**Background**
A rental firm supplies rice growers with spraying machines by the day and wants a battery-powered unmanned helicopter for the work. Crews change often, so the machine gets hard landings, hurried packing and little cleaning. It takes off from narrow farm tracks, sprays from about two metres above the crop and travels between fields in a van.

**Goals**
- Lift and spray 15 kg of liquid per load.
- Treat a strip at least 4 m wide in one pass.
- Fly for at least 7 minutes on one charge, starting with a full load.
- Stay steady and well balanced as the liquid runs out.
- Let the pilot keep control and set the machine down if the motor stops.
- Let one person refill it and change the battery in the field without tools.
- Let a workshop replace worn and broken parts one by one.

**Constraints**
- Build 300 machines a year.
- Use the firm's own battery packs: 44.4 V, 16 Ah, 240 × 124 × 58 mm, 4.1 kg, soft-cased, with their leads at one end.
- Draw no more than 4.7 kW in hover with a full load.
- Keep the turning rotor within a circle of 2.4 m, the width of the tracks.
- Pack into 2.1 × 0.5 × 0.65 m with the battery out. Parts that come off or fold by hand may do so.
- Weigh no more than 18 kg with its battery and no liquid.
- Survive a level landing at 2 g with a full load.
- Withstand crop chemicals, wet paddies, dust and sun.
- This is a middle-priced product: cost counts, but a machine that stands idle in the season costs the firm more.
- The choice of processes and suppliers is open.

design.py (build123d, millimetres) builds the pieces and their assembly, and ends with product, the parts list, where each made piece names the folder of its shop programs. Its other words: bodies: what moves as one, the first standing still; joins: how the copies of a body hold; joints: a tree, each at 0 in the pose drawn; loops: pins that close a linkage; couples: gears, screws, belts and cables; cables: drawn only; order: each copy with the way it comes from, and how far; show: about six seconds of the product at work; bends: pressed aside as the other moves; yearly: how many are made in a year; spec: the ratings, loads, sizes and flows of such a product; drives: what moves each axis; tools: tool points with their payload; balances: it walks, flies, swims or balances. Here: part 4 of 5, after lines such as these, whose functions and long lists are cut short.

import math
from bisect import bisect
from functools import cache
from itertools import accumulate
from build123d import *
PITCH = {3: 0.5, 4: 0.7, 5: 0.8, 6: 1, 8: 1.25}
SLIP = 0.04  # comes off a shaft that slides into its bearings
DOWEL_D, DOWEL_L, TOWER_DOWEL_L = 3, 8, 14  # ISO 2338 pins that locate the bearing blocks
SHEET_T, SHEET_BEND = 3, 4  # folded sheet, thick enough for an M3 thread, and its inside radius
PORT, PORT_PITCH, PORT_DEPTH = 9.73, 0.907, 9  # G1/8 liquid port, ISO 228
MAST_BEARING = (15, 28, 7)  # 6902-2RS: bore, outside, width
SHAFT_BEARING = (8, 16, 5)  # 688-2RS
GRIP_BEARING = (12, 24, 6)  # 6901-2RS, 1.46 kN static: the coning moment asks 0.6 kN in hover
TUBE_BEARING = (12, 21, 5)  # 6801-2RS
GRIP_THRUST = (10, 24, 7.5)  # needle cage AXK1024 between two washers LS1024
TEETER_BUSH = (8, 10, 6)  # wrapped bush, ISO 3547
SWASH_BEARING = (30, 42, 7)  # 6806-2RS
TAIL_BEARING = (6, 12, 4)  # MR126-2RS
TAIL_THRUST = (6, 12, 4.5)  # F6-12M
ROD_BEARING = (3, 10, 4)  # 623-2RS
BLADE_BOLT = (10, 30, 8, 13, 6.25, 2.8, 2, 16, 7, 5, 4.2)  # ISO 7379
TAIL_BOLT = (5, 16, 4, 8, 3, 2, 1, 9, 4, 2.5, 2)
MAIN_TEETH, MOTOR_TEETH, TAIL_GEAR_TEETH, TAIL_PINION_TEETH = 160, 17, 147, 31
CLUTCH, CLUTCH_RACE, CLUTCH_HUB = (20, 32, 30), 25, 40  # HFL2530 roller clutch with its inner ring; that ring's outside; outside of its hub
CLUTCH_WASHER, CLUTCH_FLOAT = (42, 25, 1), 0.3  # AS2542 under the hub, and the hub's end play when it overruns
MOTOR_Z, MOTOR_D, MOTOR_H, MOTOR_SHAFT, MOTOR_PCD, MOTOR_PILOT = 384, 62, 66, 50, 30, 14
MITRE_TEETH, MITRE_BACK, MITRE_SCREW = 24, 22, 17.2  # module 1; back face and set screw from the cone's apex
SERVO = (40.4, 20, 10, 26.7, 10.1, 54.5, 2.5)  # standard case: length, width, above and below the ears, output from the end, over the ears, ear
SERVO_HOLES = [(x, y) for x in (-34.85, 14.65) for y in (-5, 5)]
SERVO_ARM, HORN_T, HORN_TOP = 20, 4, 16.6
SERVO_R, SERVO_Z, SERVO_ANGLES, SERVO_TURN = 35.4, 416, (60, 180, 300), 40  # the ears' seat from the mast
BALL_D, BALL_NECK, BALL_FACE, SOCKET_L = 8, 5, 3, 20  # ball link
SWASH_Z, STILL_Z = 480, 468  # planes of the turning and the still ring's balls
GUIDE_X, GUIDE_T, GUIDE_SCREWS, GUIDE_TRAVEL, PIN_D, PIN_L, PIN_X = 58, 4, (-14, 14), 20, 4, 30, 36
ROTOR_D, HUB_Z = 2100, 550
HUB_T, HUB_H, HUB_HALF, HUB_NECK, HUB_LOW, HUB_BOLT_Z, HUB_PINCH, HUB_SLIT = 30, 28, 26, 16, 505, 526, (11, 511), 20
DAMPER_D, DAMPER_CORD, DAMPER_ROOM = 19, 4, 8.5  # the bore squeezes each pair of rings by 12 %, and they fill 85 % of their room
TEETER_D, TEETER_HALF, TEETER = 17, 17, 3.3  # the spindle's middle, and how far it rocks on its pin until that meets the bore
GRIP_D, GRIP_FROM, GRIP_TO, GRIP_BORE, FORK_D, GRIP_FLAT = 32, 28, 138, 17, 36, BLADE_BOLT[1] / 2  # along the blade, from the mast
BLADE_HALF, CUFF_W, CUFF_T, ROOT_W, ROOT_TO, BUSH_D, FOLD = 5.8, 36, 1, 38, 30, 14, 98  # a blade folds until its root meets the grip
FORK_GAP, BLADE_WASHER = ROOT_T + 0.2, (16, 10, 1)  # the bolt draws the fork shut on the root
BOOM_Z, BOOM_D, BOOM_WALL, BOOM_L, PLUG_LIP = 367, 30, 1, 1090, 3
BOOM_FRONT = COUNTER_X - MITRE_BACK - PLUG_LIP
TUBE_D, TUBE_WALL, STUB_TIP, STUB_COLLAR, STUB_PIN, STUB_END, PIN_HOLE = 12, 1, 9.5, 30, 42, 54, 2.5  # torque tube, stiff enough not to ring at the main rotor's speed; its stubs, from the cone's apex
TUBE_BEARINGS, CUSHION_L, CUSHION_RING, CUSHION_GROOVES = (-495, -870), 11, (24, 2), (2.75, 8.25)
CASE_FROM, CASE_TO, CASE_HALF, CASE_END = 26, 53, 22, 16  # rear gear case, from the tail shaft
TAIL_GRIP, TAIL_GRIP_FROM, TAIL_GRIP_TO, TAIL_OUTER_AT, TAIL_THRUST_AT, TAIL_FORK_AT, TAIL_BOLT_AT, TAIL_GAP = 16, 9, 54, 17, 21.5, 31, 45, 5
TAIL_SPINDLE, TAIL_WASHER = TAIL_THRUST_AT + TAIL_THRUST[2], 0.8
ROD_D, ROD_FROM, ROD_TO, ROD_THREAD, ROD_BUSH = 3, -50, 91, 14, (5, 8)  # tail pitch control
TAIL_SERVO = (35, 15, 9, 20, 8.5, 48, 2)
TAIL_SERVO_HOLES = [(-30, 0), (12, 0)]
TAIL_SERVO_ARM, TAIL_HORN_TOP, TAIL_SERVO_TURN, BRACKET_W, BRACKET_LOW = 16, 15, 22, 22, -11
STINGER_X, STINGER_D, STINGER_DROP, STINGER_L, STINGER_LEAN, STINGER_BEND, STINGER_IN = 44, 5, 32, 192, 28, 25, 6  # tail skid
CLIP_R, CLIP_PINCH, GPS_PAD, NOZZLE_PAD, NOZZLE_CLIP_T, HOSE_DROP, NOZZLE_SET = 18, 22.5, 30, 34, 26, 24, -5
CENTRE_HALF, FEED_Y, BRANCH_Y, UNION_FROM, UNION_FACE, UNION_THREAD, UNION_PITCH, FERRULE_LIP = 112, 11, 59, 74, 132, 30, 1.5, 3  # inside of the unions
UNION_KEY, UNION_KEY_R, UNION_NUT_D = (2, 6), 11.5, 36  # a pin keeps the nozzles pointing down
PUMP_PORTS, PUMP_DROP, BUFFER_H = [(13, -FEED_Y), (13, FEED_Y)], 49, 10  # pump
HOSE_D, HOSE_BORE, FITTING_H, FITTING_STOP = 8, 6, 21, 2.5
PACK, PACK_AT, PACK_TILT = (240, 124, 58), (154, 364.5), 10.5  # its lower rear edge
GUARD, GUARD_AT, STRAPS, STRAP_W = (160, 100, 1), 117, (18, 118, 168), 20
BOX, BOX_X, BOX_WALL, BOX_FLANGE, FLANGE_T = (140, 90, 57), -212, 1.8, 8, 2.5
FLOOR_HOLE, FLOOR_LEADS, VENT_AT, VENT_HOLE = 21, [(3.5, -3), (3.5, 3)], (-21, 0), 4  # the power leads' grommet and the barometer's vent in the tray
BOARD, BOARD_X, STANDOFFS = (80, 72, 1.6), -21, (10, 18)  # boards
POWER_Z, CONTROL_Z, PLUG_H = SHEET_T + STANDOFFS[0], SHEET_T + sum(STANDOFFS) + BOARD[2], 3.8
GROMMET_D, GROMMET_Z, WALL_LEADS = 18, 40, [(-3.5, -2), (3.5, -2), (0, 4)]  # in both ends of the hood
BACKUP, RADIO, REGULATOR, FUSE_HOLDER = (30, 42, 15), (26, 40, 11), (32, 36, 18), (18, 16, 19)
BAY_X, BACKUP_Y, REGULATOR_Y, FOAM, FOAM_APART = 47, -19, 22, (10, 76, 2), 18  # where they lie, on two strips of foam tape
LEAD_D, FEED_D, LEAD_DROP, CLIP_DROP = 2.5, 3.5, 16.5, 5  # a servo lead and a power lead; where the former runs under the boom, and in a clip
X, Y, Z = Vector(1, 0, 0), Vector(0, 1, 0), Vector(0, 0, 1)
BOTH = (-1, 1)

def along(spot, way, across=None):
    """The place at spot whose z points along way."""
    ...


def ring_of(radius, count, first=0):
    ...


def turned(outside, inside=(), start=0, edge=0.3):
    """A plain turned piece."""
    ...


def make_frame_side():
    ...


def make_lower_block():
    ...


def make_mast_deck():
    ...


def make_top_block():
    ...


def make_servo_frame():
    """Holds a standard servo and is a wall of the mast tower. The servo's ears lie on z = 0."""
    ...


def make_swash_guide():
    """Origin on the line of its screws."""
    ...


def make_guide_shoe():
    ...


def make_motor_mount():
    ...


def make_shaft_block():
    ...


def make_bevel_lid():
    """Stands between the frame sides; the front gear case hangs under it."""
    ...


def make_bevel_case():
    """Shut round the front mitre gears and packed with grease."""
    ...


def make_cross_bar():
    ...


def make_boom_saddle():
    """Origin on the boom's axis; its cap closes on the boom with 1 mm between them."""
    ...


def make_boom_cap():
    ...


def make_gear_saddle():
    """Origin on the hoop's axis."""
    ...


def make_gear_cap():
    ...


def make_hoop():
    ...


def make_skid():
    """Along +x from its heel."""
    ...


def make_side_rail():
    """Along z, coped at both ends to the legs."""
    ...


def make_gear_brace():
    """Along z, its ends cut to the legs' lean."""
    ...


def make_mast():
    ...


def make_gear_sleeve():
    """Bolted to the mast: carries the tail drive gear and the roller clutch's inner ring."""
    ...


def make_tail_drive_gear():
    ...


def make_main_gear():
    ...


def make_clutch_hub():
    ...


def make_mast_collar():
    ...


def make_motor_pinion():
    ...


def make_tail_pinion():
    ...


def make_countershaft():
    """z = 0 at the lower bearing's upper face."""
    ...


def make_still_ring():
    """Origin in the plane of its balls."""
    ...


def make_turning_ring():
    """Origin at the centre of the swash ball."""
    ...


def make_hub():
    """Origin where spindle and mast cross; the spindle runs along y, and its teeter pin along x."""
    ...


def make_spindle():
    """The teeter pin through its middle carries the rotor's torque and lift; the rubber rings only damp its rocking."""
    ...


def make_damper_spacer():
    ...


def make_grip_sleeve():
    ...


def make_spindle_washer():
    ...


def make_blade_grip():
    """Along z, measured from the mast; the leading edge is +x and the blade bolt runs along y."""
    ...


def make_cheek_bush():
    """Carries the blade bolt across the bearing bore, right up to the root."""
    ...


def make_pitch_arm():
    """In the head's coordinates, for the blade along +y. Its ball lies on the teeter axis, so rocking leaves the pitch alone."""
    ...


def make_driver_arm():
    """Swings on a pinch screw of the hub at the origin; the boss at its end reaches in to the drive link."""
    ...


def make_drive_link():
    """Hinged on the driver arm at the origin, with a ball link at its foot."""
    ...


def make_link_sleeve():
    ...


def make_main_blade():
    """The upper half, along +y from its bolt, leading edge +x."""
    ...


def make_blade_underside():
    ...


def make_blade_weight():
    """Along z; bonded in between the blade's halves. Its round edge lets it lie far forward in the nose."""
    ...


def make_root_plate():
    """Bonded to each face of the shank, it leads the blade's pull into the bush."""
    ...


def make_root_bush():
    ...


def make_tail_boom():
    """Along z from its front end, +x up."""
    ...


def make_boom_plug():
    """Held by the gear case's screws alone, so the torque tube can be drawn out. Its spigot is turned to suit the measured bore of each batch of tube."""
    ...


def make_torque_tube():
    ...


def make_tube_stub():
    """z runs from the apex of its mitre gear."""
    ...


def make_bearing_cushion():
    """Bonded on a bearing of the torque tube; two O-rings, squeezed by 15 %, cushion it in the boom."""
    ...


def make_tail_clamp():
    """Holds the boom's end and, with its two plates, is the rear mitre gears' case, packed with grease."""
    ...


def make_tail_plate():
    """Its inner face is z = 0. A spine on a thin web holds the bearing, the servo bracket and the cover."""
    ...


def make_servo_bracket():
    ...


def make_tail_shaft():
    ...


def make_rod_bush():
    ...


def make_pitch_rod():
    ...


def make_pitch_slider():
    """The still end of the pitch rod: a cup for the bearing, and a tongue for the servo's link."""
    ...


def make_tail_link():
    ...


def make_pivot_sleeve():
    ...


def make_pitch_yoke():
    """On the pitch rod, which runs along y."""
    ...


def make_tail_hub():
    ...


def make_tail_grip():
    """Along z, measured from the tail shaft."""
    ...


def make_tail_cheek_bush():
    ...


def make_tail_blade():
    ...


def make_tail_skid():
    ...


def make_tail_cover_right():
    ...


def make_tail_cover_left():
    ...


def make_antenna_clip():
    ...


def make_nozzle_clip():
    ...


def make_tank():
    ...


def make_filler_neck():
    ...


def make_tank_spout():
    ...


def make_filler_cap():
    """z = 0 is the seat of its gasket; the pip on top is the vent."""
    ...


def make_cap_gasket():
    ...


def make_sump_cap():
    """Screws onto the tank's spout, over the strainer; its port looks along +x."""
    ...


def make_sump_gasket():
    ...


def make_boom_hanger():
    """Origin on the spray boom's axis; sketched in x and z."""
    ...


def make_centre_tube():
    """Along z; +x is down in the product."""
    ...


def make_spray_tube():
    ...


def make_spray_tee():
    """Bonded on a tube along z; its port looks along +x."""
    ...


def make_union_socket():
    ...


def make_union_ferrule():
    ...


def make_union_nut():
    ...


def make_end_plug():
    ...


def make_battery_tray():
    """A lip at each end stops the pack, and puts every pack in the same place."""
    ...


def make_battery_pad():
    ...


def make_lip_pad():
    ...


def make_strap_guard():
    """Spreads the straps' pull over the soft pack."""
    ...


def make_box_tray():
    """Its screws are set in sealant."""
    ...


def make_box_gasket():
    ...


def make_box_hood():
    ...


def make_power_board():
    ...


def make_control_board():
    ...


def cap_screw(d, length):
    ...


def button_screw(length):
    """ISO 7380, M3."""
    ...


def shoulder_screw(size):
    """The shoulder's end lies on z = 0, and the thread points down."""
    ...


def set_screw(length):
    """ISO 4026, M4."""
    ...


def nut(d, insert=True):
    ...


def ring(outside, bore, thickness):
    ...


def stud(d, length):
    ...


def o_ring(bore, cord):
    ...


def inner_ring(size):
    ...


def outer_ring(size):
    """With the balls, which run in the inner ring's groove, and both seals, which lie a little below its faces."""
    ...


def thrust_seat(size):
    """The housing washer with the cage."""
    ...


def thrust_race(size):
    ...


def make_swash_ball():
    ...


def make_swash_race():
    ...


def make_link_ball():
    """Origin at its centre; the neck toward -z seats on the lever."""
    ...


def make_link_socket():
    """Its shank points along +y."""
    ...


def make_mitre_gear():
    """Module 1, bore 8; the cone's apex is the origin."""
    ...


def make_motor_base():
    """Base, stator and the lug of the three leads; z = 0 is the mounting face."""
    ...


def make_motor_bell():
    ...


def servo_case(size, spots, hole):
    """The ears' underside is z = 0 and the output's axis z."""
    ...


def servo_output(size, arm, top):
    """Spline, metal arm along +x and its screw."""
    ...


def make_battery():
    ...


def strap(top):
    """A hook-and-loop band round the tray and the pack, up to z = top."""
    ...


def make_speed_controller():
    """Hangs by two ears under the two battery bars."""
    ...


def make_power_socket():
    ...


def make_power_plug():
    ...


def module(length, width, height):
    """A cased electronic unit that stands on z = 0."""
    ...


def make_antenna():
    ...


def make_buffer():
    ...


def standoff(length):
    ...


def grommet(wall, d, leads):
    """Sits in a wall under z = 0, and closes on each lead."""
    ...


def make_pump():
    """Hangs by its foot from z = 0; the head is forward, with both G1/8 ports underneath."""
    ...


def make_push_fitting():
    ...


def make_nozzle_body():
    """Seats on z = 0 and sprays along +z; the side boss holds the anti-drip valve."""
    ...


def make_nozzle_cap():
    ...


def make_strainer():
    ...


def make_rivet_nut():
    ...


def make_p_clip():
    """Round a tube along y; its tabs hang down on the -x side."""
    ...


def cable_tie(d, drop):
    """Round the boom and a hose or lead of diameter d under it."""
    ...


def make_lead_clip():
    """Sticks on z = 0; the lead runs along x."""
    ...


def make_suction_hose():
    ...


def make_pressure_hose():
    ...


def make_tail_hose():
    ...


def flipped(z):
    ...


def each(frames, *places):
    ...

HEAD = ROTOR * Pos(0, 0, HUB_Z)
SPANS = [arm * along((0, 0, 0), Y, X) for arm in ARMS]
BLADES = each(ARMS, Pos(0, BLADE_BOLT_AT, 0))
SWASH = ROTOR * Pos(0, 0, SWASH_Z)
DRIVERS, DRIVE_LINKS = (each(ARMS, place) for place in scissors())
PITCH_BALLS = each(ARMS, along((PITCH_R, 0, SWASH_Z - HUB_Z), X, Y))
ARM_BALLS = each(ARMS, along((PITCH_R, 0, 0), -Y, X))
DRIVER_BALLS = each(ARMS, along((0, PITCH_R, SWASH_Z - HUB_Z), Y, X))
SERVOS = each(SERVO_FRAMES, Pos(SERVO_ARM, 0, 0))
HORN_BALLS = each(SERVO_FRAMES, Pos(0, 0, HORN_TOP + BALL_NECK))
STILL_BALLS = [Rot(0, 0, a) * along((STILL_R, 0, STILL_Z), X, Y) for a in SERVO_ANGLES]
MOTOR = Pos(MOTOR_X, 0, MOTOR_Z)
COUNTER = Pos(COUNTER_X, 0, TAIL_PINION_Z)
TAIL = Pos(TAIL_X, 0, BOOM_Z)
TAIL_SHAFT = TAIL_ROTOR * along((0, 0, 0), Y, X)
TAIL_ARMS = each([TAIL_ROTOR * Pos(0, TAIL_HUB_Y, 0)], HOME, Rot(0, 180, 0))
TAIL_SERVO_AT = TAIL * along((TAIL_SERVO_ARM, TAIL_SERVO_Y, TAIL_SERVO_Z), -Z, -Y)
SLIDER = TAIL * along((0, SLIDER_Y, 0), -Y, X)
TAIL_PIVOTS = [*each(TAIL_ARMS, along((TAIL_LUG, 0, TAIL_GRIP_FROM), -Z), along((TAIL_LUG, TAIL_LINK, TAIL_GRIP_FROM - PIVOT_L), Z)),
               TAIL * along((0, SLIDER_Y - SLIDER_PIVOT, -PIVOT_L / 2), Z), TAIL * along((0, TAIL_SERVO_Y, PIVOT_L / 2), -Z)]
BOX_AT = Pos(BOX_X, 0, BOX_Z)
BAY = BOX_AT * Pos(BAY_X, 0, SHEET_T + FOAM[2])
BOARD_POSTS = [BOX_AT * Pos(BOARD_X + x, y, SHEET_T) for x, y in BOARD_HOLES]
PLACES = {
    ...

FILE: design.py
    "Power board": [BOX_AT * Pos(BOARD_X, 0, POWER_Z)],
    "Upper standoff": each(BOARD_POSTS, Pos(0, 0, STANDOFFS[0] + BOARD[2])),
    "Control board": [BOX_AT * Pos(BOARD_X, 0, CONTROL_Z)],
    "Board screw": each(BOARD_POSTS, Pos(0, 0, sum(STANDOFFS) + 2 * BOARD[2])),
    "Foam pad": [BAY * Pos(s * FOAM_APART / 2, 0, -FOAM[2]) for s in BOTH],
    "Backup battery": [BAY * Pos(0, BACKUP_Y, 0)],
    "Radio receiver": [BAY * Pos(0, BACKUP_Y, BACKUP[2])],
    "Servo regulator": [BAY * Pos(0, REGULATOR_Y, 0)],
}


def copies(name, piece):
    return [place * piece for place in PLACES[name]]


if __name__ == "__main__":
    assembly = Compound(children=[
        *copies("Frame side", make_frame_side()),  # Frame side
        *copies("Frame screw", cap_screw(3, 10)),  # Frame screw

        *copies("Frame dowel", turned([(DOWEL_D, DOWEL_L)])),  # Frame dowel
        *copies("Lower block", make_lower_block()),  # Lower block
        *copies("Mast deck", make_mast_deck()),  # Mast deck
        *copies("Top block", make_top_block()),  # Top block
        *copies("Servo frame", make_servo_frame()),  # Servo frame
        *copies("Tower screw", cap_screw(3, 16)),  # Tower screw
        *copies("Tower dowel", turned([(DOWEL_D, TOWER_DOWEL_L)])),  # Tower dowel
        *copies("Swash guide", make_swash_guide()),  # Swash guide
        *copies("Guide screw", cap_screw(3, 10)),  # Guide screw
        *copies("Motor mount", make_motor_mount()),  # Motor mount
        *copies("Shaft block", make_shaft_block()),  # Shaft block
        *copies("Bevel lid", make_bevel_lid()),  # Bevel lid
        *copies("Bevel case", make_bevel_case()),  # Bevel case
        *copies("Lid screw", cap_screw(3, 16)),  # Lid screw
        *copies("Cross bar", make_cross_bar()),  # Cross bar
        *copies("Boom saddle", make_boom_saddle()),  # Boom saddle
        *copies("Boom cap", make_boom_cap()),  # Boom cap
        *copies("Boom cap screw", cap_screw(4, 25)),  # Boom cap screw
        *copies("Gear saddle", make_gear_saddle()),  # Gear saddle
        *copies("Gear cap", make_gear_cap()),  # Gear cap
        *copies("Gear cap screw", cap_screw(4, 20)),  # Gear cap screw
        *copies("Hoop", make_hoop()),  # Hoop
        *copies("Skid", make_skid()),  # Skid
        *copies("Side rail", make_side_rail()),  # Side rail
        *copies("Gear brace", make_gear_brace()),  # Gear brace
        *copies("Mast", make_mast()),  # Mast
        *copies("Mast bearing inner", inner_ring(MAST_BEARING)),  # Mast bearing inner
        *copies("Mast bearing outer", outer_ring(MAST_BEARING)),  # Mast bearing outer
        *copies("Gear sleeve", make_gear_sleeve()),  # Gear sleeve
        *copies("Mast bolt", cap_screw(4, 30)),  # Mast bolt
        *copies("Hub bolt", cap_screw(4, 40)),  # Hub bolt
        *copies("Mast nut", nut(4)),  # Mast nut
        *copies("Tail drive gear", make_tail_drive_gear()),  # Tail drive gear
        *copies("Tail gear screw", button_screw(8)),  # Tail gear screw
        *copies("Main gear", make_main_gear()),  # Main gear
        *copies("Main gear screw", cap_screw(3, 20)),  # Main gear screw
        *copies("Clutch hub", make_clutch_hub()),  # Clutch hub
        *copies("Roller clutch", ring(CLUTCH[1], CLUTCH_RACE, CLUTCH[2])),  # Roller clutch
        *copies("Clutch inner ring", ring(CLUTCH_RACE, CLUTCH[0], CLUTCH[2])),  # Clutch inner ring
        *copies("Clutch washer", ring(*CLUTCH_WASHER)),  # Clutch washer
        *copies("Mast collar", make_mast_collar()),  # Mast collar
        *copies("Collar screw", set_screw(6)),  # Collar screw
        *copies("Motor base", make_motor_base()),  # Motor base
        *copies("Motor bell", make_motor_bell()),  # Motor bell
        *copies("Motor screw", cap_screw(4, 10)),  # Motor screw
        *copies("Motor pinion", make_motor_pinion()),  # Motor pinion
        *copies("Countershaft", make_countershaft()),  # Countershaft
        *copies("Tail pinion", make_tail_pinion()),  # Tail pinion
        *copies("Mitre gear", make_mitre_gear()),  # Mitre gear
        *copies("Gear set screw", set_screw(5)),  # Gear set screw
        *copies("Shaft bearing inner", inner_ring(SHAFT_BEARING)),  # Shaft bearing inner
        *copies("Shaft bearing outer", outer_ring(SHAFT_BEARING)),  # Shaft bearing outer
        *copies("Servo case", servo_case(SERVO, SERVO_HOLES, 4.4)),  # Servo case
        *copies("Servo output", servo_output(SERVO, SERVO_ARM, HORN_TOP)),  # Servo output
        *copies("Servo screw", cap_screw(3, 8)),  # Servo screw
        *copies("Link ball", make_link_ball()),  # Link ball
        *copies("Link socket", make_link_socket()),  # Link socket
        *copies("Ball screw", button_screw(12)),  # Ball screw
        *copies("Link rod", stud(3, 30)),  # Link rod
        *copies("Still ring", make_still_ring()),  # Still ring
        *copies("Race screw", button_screw(6)),  # Race screw
        *copies("Guide pin", turned([(PIN_D, PIN_L)])),  # Guide pin
        *copies("Guide shoe", make_guide_shoe()),  # Guide shoe
        *copies("Swash bearing inner", inner_ring(SWASH_BEARING)),  # Swash bearing inner
        *copies("Swash bearing outer", outer_ring(SWASH_BEARING)),  # Swash bearing outer
        *copies("Turning ring", make_turning_ring()),  # Turning ring
        *copies("Swash ball", make_swash_ball()),  # Swash ball
        *copies("Swash race", make_swash_race()),  # Swash race
        *copies("Hub", make_hub()),  # Hub
        *copies("Hub pinch screw", cap_screw(4, 40)),  # Hub pinch screw
        *copies("Spindle", make_spindle()),  # Spindle
        *copies("Teeter bush", ring(TEETER_BUSH[1], TEETER_BUSH[0] + SLIP, TEETER_BUSH[2])),  # Teeter bush
        *copies("Teeter pin", turned([(TEETER_BUSH[0], HUB_T)], edge=0.6)),  # Teeter pin
        *copies("Damper", o_ring(GRIP_BEARING[0], DAMPER_CORD)),  # Damper
        *copies("Damper spacer", make_damper_spacer()),  # Damper spacer
        *copies("Blade grip", make_blade_grip()),  # Blade grip
        *copies("Grip bearing inner", inner_ring(GRIP_BEARING)),  # Grip bearing inner
        *copies("Grip bearing outer", outer_ring(GRIP_BEARING)),  # Grip bearing outer
        *copies("Grip sleeve", make_grip_sleeve()),  # Grip sleeve
        *copies("Grip shim", ring(23.9, 17, 1)),  # Grip shim
        *copies("Grip thrust seat", thrust_seat(GRIP_THRUST)),  # Grip thrust seat
        *copies("Grip thrust race", thrust_race(GRIP_THRUST)),  # Grip thrust race
        *copies("Spindle washer", make_spindle_washer()),  # Spindle washer
        *copies("Spindle screw", cap_screw(6, 20)),  # Spindle screw
        *copies("Pitch arm", make_pitch_arm()),  # Pitch arm
        *copies("Arm screw", cap_screw(3, 10)),  # Arm screw
        *copies("Pitch link rod", stud(3, 50)),  # Pitch link rod
        *copies("Driver arm", make_driver_arm()),  # Driver arm
        *copies("Drive link", make_drive_link()),  # Drive link
        *copies("Link sleeve", make_link_sleeve()),  # Link sleeve
        *copies("Link screw", cap_screw(4, 20)),  # Link screw
        *copies("Link stud", stud(3, 16)),  # Link stud
        *copies("Main blade", make_main_blade()),  # Main blade
        *copies("Blade underside", make_blade_underside()),  # Blade underside
        *copies("Blade weight", make_blade_weight()),  # Blade weight
        *copies("Root plate", make_root_plate()),  # Root plate
        *copies("Root bush", make_root_bush()),  # Root bush
        *copies("Cheek bush", make_cheek_bush()),  # Cheek bush
        *copies("Blade bolt", shoulder_screw(BLADE_BOLT)),  # Blade bolt
        *copies("Blade washer", ring(*BLADE_WASHER)),  # Blade washer
        *copies("Blade nut", nut(BLADE_BOLT[2])),  # Blade nut
        *copies("Tail boom", make_tail_boom()),  # Tail boom
        *copies("Boom plug", make_boom_plug()),  # Boom plug
        *copies("Torque tube", make_torque_tube()),  # Torque tube
        *copies("Tube stub", make_tube_stub()),  # Tube stub
        *copies("Stub pin", turned([(PIN_HOLE, TUBE_D)])),  # Stub pin
        *copies("Tube bearing inner", inner_ring(TUBE_BEARING)),  # Tube bearing inner
        *copies("Tube bearing outer", outer_ring(TUBE_BEARING)),  # Tube bearing outer
        *copies("Bearing cushion", make_bearing_cushion()),  # Bearing cushion
        *copies("Cushion ring", o_ring(*CUSHION_RING)),  # Cushion ring
        *copies("Tail clamp", make_tail_clamp()),  # Tail clamp
        *copies("Tail clamp screw", cap_screw(4, 14)),  # Tail clamp screw
        *copies("Boom screw", cap_screw(4, 14)),  # Boom screw
        *copies("Tail plate", make_tail_plate()),  # Tail plate
        *copies("Tail plate screw", button_screw(12)),  # Tail plate screw
        *copies("Tail shaft", make_tail_shaft()),  # Tail shaft
        *copies("Rod bush", make_rod_bush()),  # Rod bush
        *copies("Pitch rod", make_pitch_rod()),  # Pitch rod
        *copies("Rod nut", nut(3, insert=False)),  # Rod nut
        *copies("Rod bearing inner", inner_ring(ROD_BEARING)),  # Rod bearing inner
        *copies("Rod bearing outer", outer_ring(ROD_BEARING)),  # Rod bearing outer
        *copies("Pitch slider", make_pitch_slider()),  # Pitch slider
        *copies("Pitch yoke", make_pitch_yoke()),  # Pitch yoke
        *copies("Tail link", make_tail_link()),  # Tail link
        *copies("Pivot sleeve", make_pivot_sleeve()),  # Pivot sleeve
        *copies("Pivot screw", button_screw(10)),  # Pivot screw
        *copies("Servo bracket", make_servo_bracket()),  # Servo bracket
        *copies("Bracket screw", button_screw(8)),  # Bracket screw
        *copies("Tail servo case", servo_case(TAIL_SERVO, TAIL_SERVO_HOLES, 3.2)),  # Tail servo case
        *copies("Tail servo output", servo_output(TAIL_SERVO, TAIL_SERVO_ARM, TAIL_HORN_TOP)),  # Tail servo output
        *copies("Tail servo screw", button_screw(6)),  # Tail servo screw
        *copies("Tail hub", make_tail_hub()),  # Tail hub
        *copies("Tail hub screw", set_screw(4)),  # Tail hub screw
        *copies("Tail grip", make_tail_grip()),  # Tail grip
        *copies("Tail bearing inner", inner_ring(TAIL_BEARING)),  # Tail bearing inner
        *copies("Tail bearing outer", outer_ring(TAIL_BEARING)),  # Tail bearing outer
        *copies("Tail shim", ring(11.9, 9.5, 0.5)),  # Tail shim
        *copies("Tail thrust seat", thrust_seat(TAIL_THRUST)),  # Tail thrust seat
        *copies("Tail thrust race", thrust_race(TAIL_THRUST)),  # Tail thrust race
        *copies("Tail spindle washer", ring(9, 4.3, TAIL_WASHER)),  # Tail spindle washer
        *copies("Tail spindle screw", cap_screw(4, 8)),  # Tail spindle screw
        *copies("Tail blade", make_tail_blade()),  # Tail blade
        *copies("Tail cheek bush", make_tail_cheek_bush()),  # Tail cheek bush
        *copies("Tail blade bolt", shoulder_screw(TAIL_BOLT)),  # Tail blade bolt
        *copies("Tail blade washer", ring(9, 4.3, TAIL_WASHER)),  # Tail blade washer
        *copies("Tail blade nut", nut(TAIL_BOLT[2])),  # Tail blade nut
        *copies("Tail skid", make_tail_skid()),  # Tail skid
        *copies("Tail skid nut", nut(STINGER_D, insert=False)),  # Tail skid nut
        *copies("Tail cover right", make_tail_cover_right()),  # Tail cover right
        *copies("Tail cover left", make_tail_cover_left()),  # Tail cover left
        *copies("Cover screw", cap_screw(3, 8)),  # Cover screw
        *copies("Antenna clip", make_antenna_clip()),  # Antenna clip
        *copies("Nozzle clip", make_nozzle_clip()),  # Nozzle clip
        *copies("Clip screw", cap_screw(3, 12)),  # Clip screw
        *copies("Satellite receiver", make_antenna()),  # Satellite receiver
        *copies("Hose tie", cable_tie(HOSE_D, HOSE_DROP)),  # Hose tie
        *copies("Lead tie", cable_tie(LEAD_D + 0.2, LEAD_DROP)),  # Lead tie
        *copies("Tank", make_tank()),  # Tank
        *copies("Filler neck", make_filler_neck()),  # Filler neck
        *copies("Tank spout", make_tank_spout()),  # Tank spout
        *copies("Filler cap", make_filler_cap()),  # Filler cap
        *copies("Cap gasket", make_cap_gasket()),  # Cap gasket
        *copies("Sump cap", make_sump_cap()),  # Sump cap
        *copies("Strainer", make_strainer()),  # Strainer
        *copies("Sump gasket", make_sump_gasket()),  # Sump gasket
        *copies("Rivet nut", make_rivet_nut()),  # Rivet nut
        *copies("Tank screw", cap_screw(6, 16)),  # Tank screw
        *copies("P-clip", make_p_clip()),  # P-clip
        *copies("Boom hanger", make_boom_hanger()),  # Boom hanger
        *copies("Hanger screw", cap_screw(3, 16)),  # Hanger screw
        *copies("Hanger pinch screw", cap_screw(3, 14)),  # Hanger pinch screw
        *copies("Centre tube", make_centre_tube()),  # Centre tube
        *copies("Spray tube", make_spray_tube()),  # Spray tube
        *copies("Spray tee", make_spray_tee()),  # Spray tee
        *copies("Union socket", make_union_socket()),  # Union socket
        *copies("Union pin", turned([UNION_KEY], edge=0.2)),  # Union pin
        *copies("Union ferrule", make_union_ferrule()),  # Union ferrule
        *copies("Union ring", o_ring(15, 1.5)),  # Union ring
        *copies("Union nut", make_union_nut()),  # Union nut
        *copies("End plug", make_end_plug()),  # End plug
        *copies("Nozzle body", make_nozzle_body()),  # Nozzle body
        *copies("Nozzle cap", make_nozzle_cap()),  # Nozzle cap
        *copies("Pump", make_pump()),  # Pump
        *copies("Buffer", make_buffer()),  # Buffer
        *copies("Buffer screw", button_screw(6)),  # Buffer screw
        *copies("Hose fitting", make_push_fitting()),  # Hose fitting
        *copies("Suction hose", make_suction_hose()),  # Suction hose
        *copies("Pressure hose", make_pressure_hose()),  # Pressure hose
        *copies("Tail hose", make_tail_hose()),  # Tail hose
        *copies("Battery tray", make_battery_tray()),  # Battery tray
        *copies("Tray screw", button_screw(8)),  # Tray screw
        *copies("Battery pad", make_battery_pad()),  # Battery pad
        *copies("Lip pad", make_lip_pad()),  # Lip pad
        *copies("Battery", make_battery()),  # Battery
        *copies("Strap guard", make_strap_guard()),  # Strap guard
        *copies("Rear strap", strap(PACK[2])),  # Rear strap
        *copies("Front strap", strap(PACK[2] + GUARD[2])),  # Front strap
        *copies("Cell monitor", module(30, 16, 9)),  # Cell monitor
        *copies("Speed controller", make_speed_controller()),  # Speed controller
        *copies("Controller screw", button_screw(8)),  # Controller screw
        *copies("Fuse holder", module(*FUSE_HOLDER)),  # Fuse holder
        *copies("Lead clip", make_lead_clip()),  # Lead clip
        *copies("Power socket", make_power_socket()),  # Power socket
        *copies("Socket screw", button_screw(10)),  # Socket screw
        *copies("Power plug", make_power_plug()),  # Power plug
        *copies("Box tray", make_box_tray()),  # Box tray
        *copies("Box gasket", make_box_gasket()),  # Box gasket
        *copies("Vent patch", turned([(12, 0.4)], edge=0)),  # Vent patch
        *copies("Box hood", make_box_hood()),  # Box hood
        *copies("Hood screw", button_screw(8)),  # Hood screw
        *copies("Grommet", grommet(BOX_WALL, LEAD_D, WALL_LEADS)),  # Grommet
        *copies("Rear grommet", grommet(BOX_WALL, LEAD_D, WALL_LEADS[:2])),  # Rear grommet
        *copies("Floor grommet", grommet(SHEET_T, FEED_D, FLOOR_LEADS)),  # Floor grommet
        *copies("Lower standoff", standoff(STANDOFFS[0])),  # Lower standoff
        *copies("Power board", make_power_board()),  # Power board
        *copies("Upper standoff", standoff(STANDOFFS[1])),  # Upper standoff
        *copies("Control board", make_control_board()),  # Control board
        *copies("Board screw", button_screw(6)),  # Board screw
        *copies("Foam pad", module(*FOAM)),  # Foam pad
        *copies("Backup battery", module(*BACKUP)),  # Backup battery
        *copies("Radio receiver", module(*RADIO)),  # Radio receiver
        *copies("Servo regulator", module(*REGULATOR)),  # Servo regulator
    ])


# ---------------------------------------------------------------- the product
def n(name, *numbers):
    """Names of a piece's copies: those numbered, or all."""
    return [f"{name}-{k}" for k in numbers or range(1, len(PLACES[name]) + 1)]


def every(*names):
    return [copy for name in names for copy in n(name)]


def made(material, finish, **more):
    return {"material": material, "finish": finish, **more}


def unit(name, material, finish, grams, **more):
    return {"bought": name, "material": material, "finish": finish, "grams": grams, **more}


def thread(male, d, start, end, pitch=None):
    return {"male": male, "d": d, "pitch": pitch or PITCH[d], "from": list(start), "to": list(end)}


def standard(size, *names):
    return {name: {"bought": size} for name in names}


def bearing(size, name):
    return standard(f"BEARING {size}", f"{name} inner", f"{name} outer")


AL, AL_HARD, AL_SHEET = "aluminium 6061-T6", "aluminium 7075-T6", "aluminium 5052-H32"
RED, BLACK, SILVER = "#c5321e anodised aluminium", "#25272a anodised aluminium", "aluminium"
ACETAL, SHAFT_STEEL, GEAR_STEEL, STAINLESS, BRASS = "acetal (POM)", "stainless steel 420", "case-hardening steel 16MnCr5", "stainless steel 303", "brass C360"
OUTRUNNER = "brushless outrunner motor 5035, 330 KV, 44.4 V, 120 A, 5.3 kW, 7.1 kW peak, shaft 8"
BIG_SERVO = "hobby servo standard 65 g, digital, 7.4 V, 3.2 N m, with metal arm"
SMALL_SERVO = "hobby servo mini 40 g, digital, 7.4 V, 2.1 N m, 0.1 s, with metal arm"  # the spinning tail blades ask 0.3 N m in hover and 0.6 at full pitch
BALL_LINK = "ball link M3, nylon socket, 8 mm ball with neck"
NEEDLE_THRUST = "needle thrust bearing AXK1024 with two washers LS1024, 10 x 24 x 7.5, greased, 25 kN static"  # a blade and its grip pull 7.3 kN
FREEWHEEL = "drawn cup roller clutch with bearings HFL2530 and inner ring IR20x25x30, 66 N m"
BALL_THRUST = "thrust ball bearing F6-12M, 6 x 12 x 4.5, greased, 1.6 kN static"  # a tail blade and its grip pull 1.4 kN

PIECES = {
    **{name: made(AL, RED) for name in ("Frame side", "Lower block", "Mast deck", "Top block", "Servo frame", "Motor mount", "Shaft block", "Cross bar", "Boom saddle", "Boom cap", "Gear saddle", "Gear cap",
                                        "Bevel lid", "Bevel case", "Mast collar", "Swash guide", "Tail plate", "Pitch slider", "Pitch yoke")},
    **{name: made(AL_HARD, RED) for name in ("Clutch hub", "Still ring", "Turning ring", "Hub", "Blade grip", "Pitch arm", "Driver arm", "Drive link", "Tail grip")},
    **{name: made(AL, BLACK) for name in ("Tail boom", "Boom hanger", "Centre tube", "Spray tube", "Spray tee", "End plug", "Antenna clip", "Nozzle clip")},
    **{name: made(AL, SILVER) for name in ("Hoop", "Skid", "Side rail", "Gear brace", "Boom plug", "Torque tube", "Bearing cushion", "Grip sleeve", "Union ferrule")},
    **{name: made(AL_SHEET, SILVER) for name in ("Servo bracket", "Box tray")},
    **{name: made(SHAFT_STEEL, "stainless steel") for name in ("Mast", "Spindle", "Spindle washer", "Countershaft")},
    **{name: made(GEAR_STEEL, "blackened steel") for name in ("Motor pinion", "Tail pinion")},
    **{name: made(STAINLESS, "stainless steel") for name in ("Tube stub", "Tail shaft", "Tail hub", "Cheek bush", "Tail cheek bush")},
    **{name: made(BRASS, "brass") for name in ("Damper spacer", "Link sleeve", "Root bush", "Rod bush", "Pivot sleeve")},
    **{name: made(ACETAL, "#2b2d30 plastic") for name in ("Main gear", "Tail drive gear", "Guide shoe", "Tail link")},
    **{name: made("ASA", "#2f9fe6 plastic") for name in ("Tail cover right", "Tail cover left")},
    **{name: made("spruce", "white paint") for name in ("Main blade", "Blade underside")},
    **{name: made("rubber NBR", "black rubber") for name in ("Cap gasket", "Sump gasket")},
    **{name: made("FR4", "green") for name in ("Power board", "Control board")},
    "Gear sleeve": made("alloy steel 42CrMo4", "zinc steel"),
    "Tail clamp": made(AL, RED, threads=[thread(False, STINGER_D, (STINGER_X, 0, -CASE_HALF), (STINGER_X, 0, -BOOM_D / 2))]),
    "Battery tray": made(AL_SHEET, BLACK),
    **{name: made("rubber EPDM", "black rubber") for name in ("Battery pad", "Lip pad")},
    "Box gasket": made("foam", "black foam"),  # closed-cell EPDM
    "Root plate": made(AL_HARD, BLACK),
    "Blade weight": made(BRASS, "brass"),
    "Tail blade": made("PA6-GF30", "#3a3c3e plastic"),
    "Pitch rod": made("stainless steel 304", "stainless steel", threads=[thread(True, 3, Z * 0, Z * ROD_THREAD), thread(True, 3, Z * (ROD_TO - ROD_FROM), Z * (ROD_TO - ROD_FROM - ROD_THREAD))]),
    "Tail skid": made("stainless spring steel 301", "stainless steel", threads=[thread(True, STINGER_D, Z * 0, Z * -ROD_THREAD)]),
    **{name: made("HDPE", "#f4f1ea plastic") for name in ("Tank", "Filler neck", "Tank spout")},
    "Filler cap": made("PP", "white plastic"),
    "Sump cap": made(ACETAL, "black plastic"),
    "Union socket": made(AL, "#8d8580 anodised aluminium", threads=[thread(True, UNION_THREAD, Z * UNION_FACE, Z * (UNION_FACE - 12), UNION_PITCH)]),
    "Union nut": made(AL, SILVER, threads=[thread(False, UNION_THREAD, Z * (UNION_FACE - 12), Z * UNION_FACE, UNION_PITCH)]),
    "Strap guard": made("ABS", "white plastic"),
    "Box hood": made("ASA", "white plastic"),
    # Cap screws are of class 12.9. Every screw that has no lock nut is set in medium thread locker.
    **standard("ISO4762 M3x8", "Servo screw", "Cover screw"),
    **standard("ISO4762 M3x10", "Frame screw", "Guide screw", "Arm screw"),
    **standard("ISO4762 M3x12", "Clip screw"),
    **standard("ISO4762 M3x14", "Hanger pinch screw"),
    **standard("ISO4762 M3x16", "Tower screw", "Lid screw", "Hanger screw"),
    **standard("ISO4762 M3x20", "Main gear screw"),
    **standard("ISO4762 M4x8", "Tail spindle screw"),
    **standard("ISO4762 M4x10", "Motor screw"),
    **standard("ISO4762 M4x14", "Tail clamp screw", "Boom screw"),
    **standard("ISO4762 M4x20", "Gear cap screw", "Link screw"),
    **standard("ISO4762 M4x25", "Boom cap screw"),
    **standard("ISO4762 M4x30", "Mast bolt"),
    **standard("ISO4762 M4x40", "Hub bolt", "Hub pinch screw"),
    **standard("ISO4762 M6x16", "Tank screw"),
    **standard("ISO4762 M6x20", "Spindle screw"),
    **standard("ISO7380 M3x6", "Race screw", "Tail servo screw", "Buffer screw", "Board screw"),
    **standard("ISO7380 M3x8", "Bracket screw", "Tray screw", "Controller screw", "Tail gear screw", "Hood screw"),
    **standard("ISO7380 M3x10", "Pivot screw", "Socket screw"),
    **standard("ISO7380 M3x12", "Ball screw", "Tail plate screw"),
    **standard("ISO4026 M4x4", "Tail hub screw"),
    **standard("ISO4026 M4x5", "Gear set screw"),
    **standard("ISO4026 M4x6", "Collar screw"),
    **standard("ISO10511 M4", "Mast nut", "Tail blade nut"),
    **standard("ISO7040 M8", "Blade nut"),
    **standard("ISO4032 M3", "Rod nut"),
    **standard("ISO4032 M5", "Tail skid nut"),
    **standard("ISO7089 M4", "Tail spindle washer", "Tail blade washer"),
    **standard("ISO2338 4x30", "Guide pin"),
    **standard("ISO2338 2.5x12", "Stub pin"),
    **standard("ISO2338 2x6", "Union pin"),
    **standard("ISO2338 3x8", "Frame dowel"),
    **standard("ISO2338 3x14", "Tower dowel"),
    **standard("ROD M3x30", "Link rod"),
    **standard("ROD M3x50", "Pitch link rod"),
    **standard("ROD M3x16", "Link stud"),
    **standard("ORING 12x4", "Damper"),
    **standard("ORING 24x2", "Cushion ring"),
    **standard("ORING 15x1.5", "Union ring"),
    **bearing(6902, "Mast bearing"), **bearing(688, "Shaft bearing"), **bearing(6901, "Grip bearing"), **bearing(6801, "Tube bearing"), **bearing(623, "Rod bearing"),
    "Tail bearing inner": unit("miniature ball bearing MR126-2RS, 6 x 12 x 4", "bearing steel", "steel", 0.6),
    "Tail bearing outer": unit("miniature ball bearing MR126-2RS, 6 x 12 x 4", "bearing steel", "steel", 1.1),
    "Swash bearing inner": unit("thin section bearing 30 x 42 x 7, radial, 2.9 kN", "bearing steel", "steel", 9),
    "Swash bearing outer": unit("thin section bearing 30 x 42 x 7, radial, 2.9 kN", "bearing steel", "steel", 17),
    "Swash ball": unit("spherical plain bearing GE15C, 15 x 26 x 12, PTFE lined", "bearing steel", "chrome", 14),
    "Swash race": unit("spherical plain bearing GE15C, 15 x 26 x 12, PTFE lined", "bearing steel", "steel", 13),
    "Grip thrust seat": unit(NEEDLE_THRUST, "bearing steel", "steel", 11),
    "Grip thrust race": unit(NEEDLE_THRUST, "bearing steel", "steel", 8),
    "Tail thrust seat": unit(BALL_THRUST, "bearing steel", "steel", 1.3),
    "Tail thrust race": unit(BALL_THRUST, "bearing steel", "steel", 0.8),
    "Teeter bush": unit("wrapped composite bush 8 x 10 x 6", "steel, bronze and PTFE", "steel", 1.2),
    "Teeter pin": unit("hardened dowel pin 8 m6 x 30, steel, ISO 8734", "hardened steel", "steel", 11.8),
    **{name: unit(f"shoulder screw {d} x {length}, M{male}, {note}12.9", "alloy steel 12.9", "blackened steel", grams, threads=[thread(True, male, Z * -neck_l, Z * -threaded)])
       for name, (d, length, male, threaded, _, neck_l, *_), note, grams in (("Blade bolt", BLADE_BOLT, "ISO 7379, ", 32.7), ("Tail blade bolt", TAIL_BOLT, "", 5))},
    "Blade washer": unit("shim ring 10 x 16 x 1, DIN 988", "steel", "steel", 1),
    "Grip shim": unit("shim ring 17 x 24 x 1, DIN 988", "steel", "steel", 1.7),
    "Tail shim": unit("shim ring 9.5 x 11.9 x 0.5", "steel", "steel", 0.15),
    "Roller clutch": unit(FREEWHEEL, "bearing steel", "steel", 44),
    "Clutch inner ring": unit(FREEWHEEL, "bearing steel", "steel", 40),
    "Clutch washer": unit("thrust washer AS2542, 25 x 42 x 1", "bearing steel", "steel", 7),
    "Mitre gear": unit("bevel gear, mitre, module 1, 24 teeth, bore 8, hardened", "steel", "blackened steel", 22, threads=[thread(False, 4, (4, 0, MITRE_SCREW), (9, 0, MITRE_SCREW))]),
    "Motor base": unit(OUTRUNNER, "aluminium, copper and silicon steel", BLACK, 440, threads=[thread(False, 4, (*p, 0), (*p, 8)) for p in ring_of(MOTOR_PCD / 2, 4, 45)]),
    "Motor bell": unit(OUTRUNNER, "steel", "#23308c anodised aluminium", 330),
    "Servo case": unit(BIG_SERVO, "aluminium", BLACK, 62),
    "Servo output": unit(BIG_SERVO, "aluminium", RED, 4, threads=[thread(False, 3, (SERVO_ARM, 0, HORN_TOP), (SERVO_ARM, 0, HORN_TOP - HORN_T))]),
    "Tail servo case": unit(SMALL_SERVO, "aluminium", BLACK, 37),
    "Tail servo output": unit(SMALL_SERVO, "aluminium", RED, 3, threads=[thread(False, 3, (TAIL_SERVO_ARM, 0, TAIL_HORN_TOP), (TAIL_SERVO_ARM, 0, TAIL_HORN_TOP - HORN_T))]),
    "Link ball": unit(BALL_LINK, "steel", "chrome", 1.6),
    "Link socket": unit(BALL_LINK, "PA6", "black plastic", 0.7, threads=[thread(False, 3, Y * SOCKET_L, Y * (SOCKET_L - 10.5))]),
    "Satellite receiver": unit("satellite receiver with compass, 5 V 0.4 W, M6 stem", "ABS", "white plastic", 35, threads=[thread(True, 6, Z * 0, Z * -8)]),
    **{name: unit("cable tie 200 x 4", "PA6", "black plastic", 0.8, flexible=True) for name in ("Hose tie", "Lead tie")},
    "Strainer": unit("strainer disc 20 mm, 50 mesh on a perforated plate", "stainless steel", "stainless steel", 2),
    "Rivet nut": unit("blind rivet nut M6, closed end, sealed, flat head, sheet 0.5-3, stainless", "stainless steel", "stainless steel", 5.5, threads=[thread(False, 6, Z * -6, Z * -18)]),
    "P-clip": unit("P-clip DIN 3016 for 12 mm tube, stainless band 15 x 0.8, M6", "stainless steel", "stainless steel", 8, flexible=True),
    "Lead clip": unit("self-adhesive cable clip 10 x 10, for leads to 3.5 mm", "PA6", "black plastic", 0.4),
    "Fuse holder": unit("sealed fuse holder with a mini blade fuse, 10 A, 58 V", "PA6", "black plastic", 8),
    "Foam pad": unit("double-sided foam tape 10 x 76 x 2", "foam", "black foam", 0.3),
    "Vent patch": unit("self-adhesive membrane vent on a polyester carrier, 12 mm, IP67", "PET", "white plastic", 0.1),
    "Nozzle body": unit("nozzle body with anti-drip valve, G1/8, FKM diaphragm", "acetal", "black plastic", 14, threads=[thread(True, PORT, Z * 0, Z * -6, PORT_PITCH), thread(True, 16, Z * 30, Z * 21, 1.5)]),
    "Nozzle cap": unit("flat spray tip 110 deg in a winged cap M16 x 1.5, 0.43 L/min at 2.5 bar", "acetal", "#f0b928 plastic", 7, threads=[thread(False, 16, Z * 21, Z * 30, 1.5)]),
    "Pump": unit("diaphragm pump 12 V 30 W, 3 L/min, 4.8 bar, ports G1/8", "PP and steel", "black plastic", 390, threads=[thread(False, PORT, (x, y, -PUMP_DROP), (x, y, 8 - PUMP_DROP), PORT_PITCH) for x, y in PUMP_PORTS]),
    "Buffer": unit("rubber buffer mount 10 x 10 M3, stud 6 mm and tapped hole", "steel and rubber", "black rubber", 2.5, threads=[thread(True, 3, Z * 0, Z * -6), thread(False, 3, Z * BUFFER_H, Z * (BUFFER_H - 5))]),
    "Hose fitting": unit("push-in fitting G1/8, 8 mm tube, straight, 10 bar, FKM seals", "acetal", "black plastic", 7, threads=[thread(True, PORT, Z * 0, Z * -6, PORT_PITCH)]),
    "Suction hose": unit("polyurethane hose 8 x 6, 360 long", "TPU", "#b9913c plastic", 10, flexible=True),
    "Pressure hose": unit("polyurethane hose 8 x 6, 230 long", "TPU", "#b9913c plastic", 6, flexible=True),
    "Tail hose": unit("polyurethane hose 8 x 6, 710 long", "TPU", "black plastic", 19, flexible=True),
    "Battery": unit("lithium polymer battery 12S, 44.4 V, 16 Ah, 25 C, with protection board and thermistor", "lithium polymer", "#474c52 plastic", 4100),
    "Rear strap": unit("hook-and-loop strap 20 x 450", "webbing", "black fabric", 10, flexible=True),
    "Front strap": unit("hook-and-loop strap 20 x 450", "webbing", "black fabric", 10, flexible=True),
    "Cell monitor": unit("cell voltage alarm 12S", "ABS", "white plastic", 9),
    "Speed controller": unit("brushless speed controller 200 A, 14S, with governor", "aluminium", BLACK, 290),
    "Power socket": unit("anti-spark connector QS10, 180 A, panel socket", "PA6", "#f2b21a plastic", 30),
    "Power plug": unit("anti-spark plug QS10, 180 A", "PA6", "#f2b21a plastic", 28),
    **{name: unit(f"push-in membrane grommet IP67 for an 18 mm hole, pierced for {leads}", "rubber EPDM", "black rubber", 2)
       for name, leads in (("Grommet", "three 2.5 mm leads"), ("Rear grommet", "two 2.5 mm leads"), ("Floor grommet", "two 3.5 mm leads"))},
    "Lower standoff": unit("brass board post M3, 10 high, stud and tapped hole", "brass", "brass", 2.1, threads=[thread(True, 3, Z * 0, Z * -6), thread(False, 3, Z * STANDOFFS[0], Z * (STANDOFFS[0] - 6))]),
    "Upper standoff": unit("brass board post M3, 18 high, stud and tapped hole", "brass", "brass", 3.9, threads=[thread(True, 3, Z * 0, Z * -6), thread(False, 3, Z * STANDOFFS[1], Z * (STANDOFFS[1] - 6))]),
    "Backup battery": unit("lithium iron phosphate battery 2S, 6.6 V, 0.5 Ah, 40 C, with protection board and thermistor", "lithium iron phosphate", "blue plastic", 42),
    "Radio receiver": unit("radio receiver 2.4 GHz, two aerials, serial output, 7.4 V 0.3 W", "ABS", "black plastic", 14),
    "Servo regulator": unit("servo regulator 14S to 7.4 V, 20 A, 30 A peak, with switch lead and diode-isolated backup input", "aluminium", BLACK, 45),
}
for name, piece in PIECES.items():
    if "bought" not in piece:
        piece["folder"] = name.lower().replace(" ", "_")

BODIES = {
    "frame": n("Frame side"),
    "rotor": [*every("Mast", "Mast bearing inner", "Gear sleeve", "Mast bolt", "Hub bolt", "Mast nut", "Tail drive gear", "Tail gear screw", "Main gear", "Main gear screw", "Clutch hub", "Roller clutch", "Clutch inner ring",
                     "Clutch washer", "Mast collar", "Collar screw", "Hub", "Hub pinch screw", "Teeter bush"), *n("Link sleeve", 3, 4)],
    "spindle": every("Spindle", "Teeter pin", "Damper", "Damper spacer", "Grip bearing inner", "Grip sleeve", "Grip thrust race", "Spindle washer", "Spindle screw"),
    "motor": [*every("Motor bell", "Motor pinion"), "Gear set screw-1", "Shaft bearing inner-1"],
    "countershaft": [*every("Countershaft", "Tail pinion"), "Mitre gear-1", *n("Gear set screw", 2, 3), *n("Shaft bearing inner", 2, 3)],
    "torque tube": [*every("Torque tube", "Tube stub", "Stub pin", "Tube bearing inner"), *n("Mitre gear", 2, 3), *n("Gear set screw", 4, 5), *n("Shaft bearing inner", 4, 5)],
    "tail rotor": [*every("Tail shaft", "Rod bush", "Tail hub", "Tail hub screw", "Tail bearing inner", "Tail thrust race", "Tail spindle washer", "Tail spindle screw"), "Mitre gear-4", "Gear set screw-6", *n("Shaft bearing inner", 6, 7)],
    "swash ball": n("Swash ball"),
    "turning ring": [*every("Turning ring", "Swash race", "Swash bearing inner"), *n("Link ball", 7, 8, 11, 12), *n("Ball screw", 7, 8, 11, 12)],
    "still ring": [*every("Still ring", "Swash bearing outer", "Race screw", "Guide pin"), *n("Link ball", 4, 5, 6), *n("Ball screw", 4, 5, 6)],
    "guide shoe": n("Guide shoe"),
    "pitch rod": [*every("Pitch rod", "Rod nut", "Rod bearing inner", "Pitch yoke"), *n("Pivot sleeve", 2, 4), *n("Pivot screw", 2, 4)],
    "pitch slider": [*every("Pitch slider", "Rod bearing outer"), "Pivot sleeve-5", "Pivot screw-5"],
    "tail servo arm": ["Tail servo output-1", "Pivot sleeve-6", "Pivot screw-6"],
    "tail servo link": ["Tail link-3"],
}
for k in (1, 2, 3):
    BODIES[f"servo arm {k}"] = [f"Servo output-{k}", f"Link ball-{k}", f"Ball screw-{k}"]
    BODIES[f"servo link {k}"] = [f"Link rod-{k}", *n("Link socket", k, k + 3)]
for k in (1, 2):
    pair = (2 * k - 1, 2 * k)
    BODIES[f"grip {k}"] = [*(f"{name}-{k}" for name in ("Blade grip", "Grip shim", "Grip thrust seat", "Pitch arm", "Blade bolt", "Blade washer", "Blade nut")),
                           *n("Grip bearing outer", *pair), *n("Arm screw", *pair), *n("Cheek bush", *pair), f"Link ball-{k + 8}", f"Ball screw-{k + 8}"]
    BODIES[f"blade {k}"] = [f"Main blade-{k}", f"Blade underside-{k}", f"Blade weight-{k}", f"Root bush-{k}", *n("Root plate", *pair)]
    BODIES[f"pitch link {k}"] = [f"Pitch link rod-{k}", *n("Link socket", k + 6, k + 8)]
    BODIES[f"driver {k}"] = [f"Driver arm-{k}", f"Link sleeve-{k}", f"Link screw-{k}"]
    BODIES[f"drive link {k}"] = [f"Drive link-{k}", f"Link stud-{k}", f"Link socket-{k + 10}"]
    BODIES[f"tail grip {k}"] = [*(f"{name}-{k}" for name in ("Tail grip", "Tail shim", "Tail thrust seat", "Tail blade", "Tail blade bolt", "Tail blade washer", "Tail blade nut")),
                                *n("Tail bearing outer", *pair), *n("Tail cheek bush", *pair), f"Pivot sleeve-{pair[0]}", f"Pivot screw-{pair[0]}"]
    BODIES[f"tail link {k}"] = [f"Tail link-{k}"]


def joined(how, these, those):
    """Joins copy to copy; a shorter second list is spread evenly over the first."""
    return [[a, those[k * len(those) // len(these)], how] for k, a in enumerate(these)]


JOINS = [
    *[[tube_, hoop, "weld"] for tube_ in every("Skid", "Side rail") for hoop in n("Hoop")], ["Gear brace-1", "Hoop-1", "weld"],  # TIG, low on the legs, where they are bent least
    *joined("clamp", n("Hoop"), n("Gear cap")), *joined("clamp", n("P-clip"), n("Hoop")), *joined("crimp", n("Rivet nut"), n("Tank")), *joined("weld", every("Filler neck", "Tank spout"), n("Tank")),
    *joined("press", n("Frame dowel"), [f"{name}-{k}" for name, k in (("Lower block", 1), ("Mast deck", 1), ("Motor mount", 1), ("Shaft block", 1), ("Shaft block", 2), ("Bevel lid", 1))] * 2),
    *joined("press", n("Tower dowel"), every("Mast deck", "Top block")),
    # The mast slides out of its bearings. Other bearing rings and bushes are set in a retaining compound that a puller undoes; tubes, blade parts and fittings are bonded with epoxy.
    *joined("glue", n("Mast bearing outer"), every("Lower block", "Mast deck", "Top block")),
    *joined("glue", n("Shaft bearing outer"), every("Shaft block", "Bevel lid", "Boom plug", "Tail plate")),
    *joined("glue", n("Shaft bearing inner"), ["Motor bell-1", *n("Countershaft") * 2, *n("Tube stub"), *n("Tail shaft") * 2]),
    ["Roller clutch-1", "Clutch hub-1", "press"], ["Clutch inner ring-1", "Gear sleeve-1", "press"],
    ["Motor pinion-1", "Motor bell-1", "glue"],  # with the set screw, for the motor's peak torque
    ["Swash race-1", "Turning ring-1", "glue"], ["Swash bearing inner-1", "Turning ring-1", "glue"], ["Swash bearing outer-1", "Still ring-1", "glue"], ["Guide pin-1", "Still ring-1", "press"],
    *joined("press", n("Teeter bush"), n("Hub")), ["Teeter pin-1", "Spindle-1", "press"], *joined("glue", n("Grip bearing outer"), n("Blade grip")),
    *joined("glue", n("Cheek bush"), n("Blade grip")), *joined("glue", n("Tail cheek bush"), n("Tail grip")),
    *joined("glue", n("Blade underside"), n("Main blade")), *joined("glue", n("Root plate", 1, 3), n("Main blade")), *joined("glue", n("Root plate", 2, 4), n("Blade underside")),
    *joined("glue", n("Root bush"), n("Main blade")), *joined("glue", n("Blade weight"), n("Main blade")),
    *joined("clamp", every("Boom cap", "Antenna clip", "Nozzle clip"), n("Tail boom")),
    *joined("glue", every("Tube stub"), n("Torque tube")), *joined("press", n("Stub pin"), n("Tube stub")), *joined("glue", n("Tube bearing inner"), n("Torque tube")),
    *joined("glue", n("Tube bearing outer"), n("Bearing cushion")), *joined("press", n("Cushion ring"), n("Tail boom")),
    *joined("glue", n("Rod bush"), n("Tail shaft")), ["Rod bearing outer-1", "Pitch slider-1", "glue"], *joined("glue", n("Tail bearing outer"), n("Tail grip")),
    *joined("clamp", n("Boom hanger"), n("Centre tube")), *joined("glue", n("Spray tee", 1, 2, 3, 4), n("Spray tube")), *joined("glue", [*n("Spray tee", 5, 6), *n("Union socket")], n("Centre tube")),
    *joined("glue", n("Union ferrule"), n("Spray tube")), *joined("glue", n("End plug"), n("Spray tube")), *joined("press", n("Union pin"), n("Union socket")),
    *joined("press", n("Hose fitting", 1, 3, 2, 4, 5, 6), every("Suction hose", "Pressure hose", "Tail hose")),  # a push-in fitting holds its hose by a collet and lets go when its ring is pushed
    *joined("tie", every("Hose tie", "Lead tie"), n("Tail boom")), *joined("glue", n("Lead clip"), every("Mast deck", "Lower block")),
    *joined("glue", every("Battery pad", "Lip pad"), n("Battery tray")), ["Strap guard-1", "Battery-1", "glue"], ["Cell monitor-1", "Battery-1", "glue"], ["Fuse holder-1", "Speed controller-1", "glue"],  # double-sided tape
    *joined("tie", every("Rear strap", "Front strap"), n("Battery")), *joined("tie", every("Rear strap", "Front strap"), n("Battery tray")),  # hook-and-loop straps, opened for each change of battery
    ["Power plug-1", "Power socket-1", "press"],  # held by its sprung contacts and pulled by hand
    ["Strainer-1", "Sump cap-1", "press"],
    *joined("glue", every("Foam pad", "Vent patch", "Box gasket"), n("Box tray")), *joined("glue", every("Backup battery", "Servo regulator"), n("Foam pad")), ["Radio receiver-1", "Backup battery-1", "glue"],
]


def axis_of(place):
    return {"at": list(place.position), "axis": list(Plane(place).z_dir)}


def joint(name, kind, on, moves, place, limits=None, **more):
    return {"name": name, "type": kind, "on": on, "moves": moves, **axis_of(place), **({"range": limits} if limits else {}), **more}


def loop(first, second, place, **more):
    return {"between": [first, second], **axis_of(place), **more}


# The rotor turns clockwise seen from above, and the tail rotor's upper blade moves aft.
JOINTS = [
    joint("main rotor", "hinge", "frame", "rotor", flipped(HUB_Z)),
    joint("motor", "hinge", "frame", "motor", MOTOR),
    joint("countershaft", "hinge", "frame", "countershaft", COUNTER),
    joint("torque tube", "hinge", "frame", "torque tube", along((BOOM_FRONT, 0, BOOM_Z), X)),
    joint("tail rotor", "hinge", "frame", "tail rotor", TAIL * along((0, 0, 0), -Y)),
    joint("teeter", "hinge", "rotor", "spindle", HEAD * along((0, 0, 0), X), [-TEETER, TEETER], holds_by=["Damper-2", "Hub-1"]),
    joint("swash lift", "slide", "rotor", "swash ball", SWASH, [-12, 12]),
    joint("swash tilt", "ball", "swash ball", "turning ring", SWASH, [-8, 8]),  # what its spherical bearing allows; the controller keeps the servos within it
    joint("swash bearing", "hinge", "turning ring", "still ring", Pos(0, 0, STILL_Z)),
    joint("guide shoe", "slide", "still ring", "guide shoe", PLACES["Guide shoe"][0], [-2.6, 2.6]),
    joint("tail servo", "hinge", "frame", "tail servo arm", TAIL_SERVO_AT, [-TAIL_SERVO_TURN, TAIL_SERVO_TURN]),
    joint("tail servo link", "hinge", "tail servo arm", "tail servo link", TAIL_PIVOTS[5]),
    joint("pitch rod", "slide", "tail rotor", "pitch rod", TAIL_SHAFT, [-6, 6]),
    joint("slider bearing", "hinge", "pitch rod", "pitch slider", SLIDER),
]
LOOPS = [
    loop("frame", "guide shoe", PLACES["Guide shoe"][0], type="slot", along=[0, 0, 1]),
    loop("tail servo link", "pitch slider", TAIL_PIVOTS[4]),
]
for k in (1, 2, 3):
    JOINTS += [joint(f"servo {k}", "hinge", "frame", f"servo arm {k}", SERVOS[k - 1] * flipped(0), [-SERVO_TURN, SERVO_TURN]),
               joint(f"servo link {k}", "ball", f"servo arm {k}", f"servo link {k}", HORN_BALLS[k - 1])]
    LOOPS.append(loop(f"servo link {k}", "still ring", STILL_BALLS[k - 1], type="ball"))
for k in (1, 2):
    JOINTS += [joint(f"blade pitch {k}", "hinge", "spindle", f"grip {k}", SPANS[k - 1] * flipped(GRIP_FROM), [-21, 21]),
               joint(f"blade fold {k}", "hinge", f"grip {k}", f"blade {k}", BLADES[k - 1], [-FOLD, FOLD], holds_by=[f"Blade grip-{k}", f"Root plate-{2 * k}"]),
               joint(f"pitch link {k}", "ball", f"grip {k}", f"pitch link {k}", ARM_BALLS[k - 1]),
               joint(f"driver {k}", "hinge", "rotor", f"driver {k}", DRIVERS[k - 1]),
               joint(f"drive link {k}", "hinge", f"driver {k}", f"drive link {k}", DRIVE_LINKS[k - 1]),
               joint(f"tail pitch {k}", "hinge", "tail rotor", f"tail grip {k}", TAIL_ARMS[k - 1] * Pos(0, 0, TAIL_OUTER_AT), [-26, 26]),
               joint(f"tail link {k}", "hinge", f"tail grip {k}", f"tail link {k}", TAIL_PIVOTS[2 * k - 2])]
    LOOPS += [loop(f"pitch link {k}", "turning ring", PITCH_BALLS[k - 1], type="ball"), loop(f"drive link {k}", "turning ring", DRIVER_BALLS[k - 1], type="ball"), loop(f"tail link {k}", "pitch rod", TAIL_PIVOTS[2 * k - 1])]

MAIN_RATIO, TAIL_RATIO = MAIN_TEETH / MOTOR_TEETH, TAIL_GEAR_TEETH / TAIL_PINION_TEETH
COUPLES = [
    {"follows": "motor", "drive": "main rotor", "ratio": MAIN_RATIO, "between": ["Motor pinion-1", "Main gear-1"]},
    {"follows": "countershaft", "drive": "main rotor", "ratio": TAIL_RATIO, "between": ["Tail pinion-1", "Tail drive gear-1"]},
    {"follows": "torque tube", "drive": "countershaft", "ratio": 1, "between": ["Mitre gear-2", "Mitre gear-1"]},
    {"follows": "tail rotor", "drive": "torque tube", "ratio": 1, "between": ["Mitre gear-4", "Mitre gear-3"]},
]
# The motor gives 3.5 N m at 120 A and 4.6 at 160 A, through 9.41 to 1 at 95 %; hover with a full tank takes 27 N m, tail rotor included. A servo is rated at a third of its stall torque.
DRIVES = [
    {"joint": "main rotor", "by": ["Motor base-1", "Motor bell-1"], "rated": 31, "peak": 41, "speed": 1350 * 6},
    *[{"joint": f"servo {k}", "by": [f"Servo case-{k}", f"Servo output-{k}"], "rated": 1.05, "peak": 3.2, "speed": 460} for k in (1, 2, 3)],
    {"joint": "tail servo", "by": ["Tail servo case-1", "Tail servo output-1"], "rated": 0.7, "peak": 2.1, "speed": 600},
]
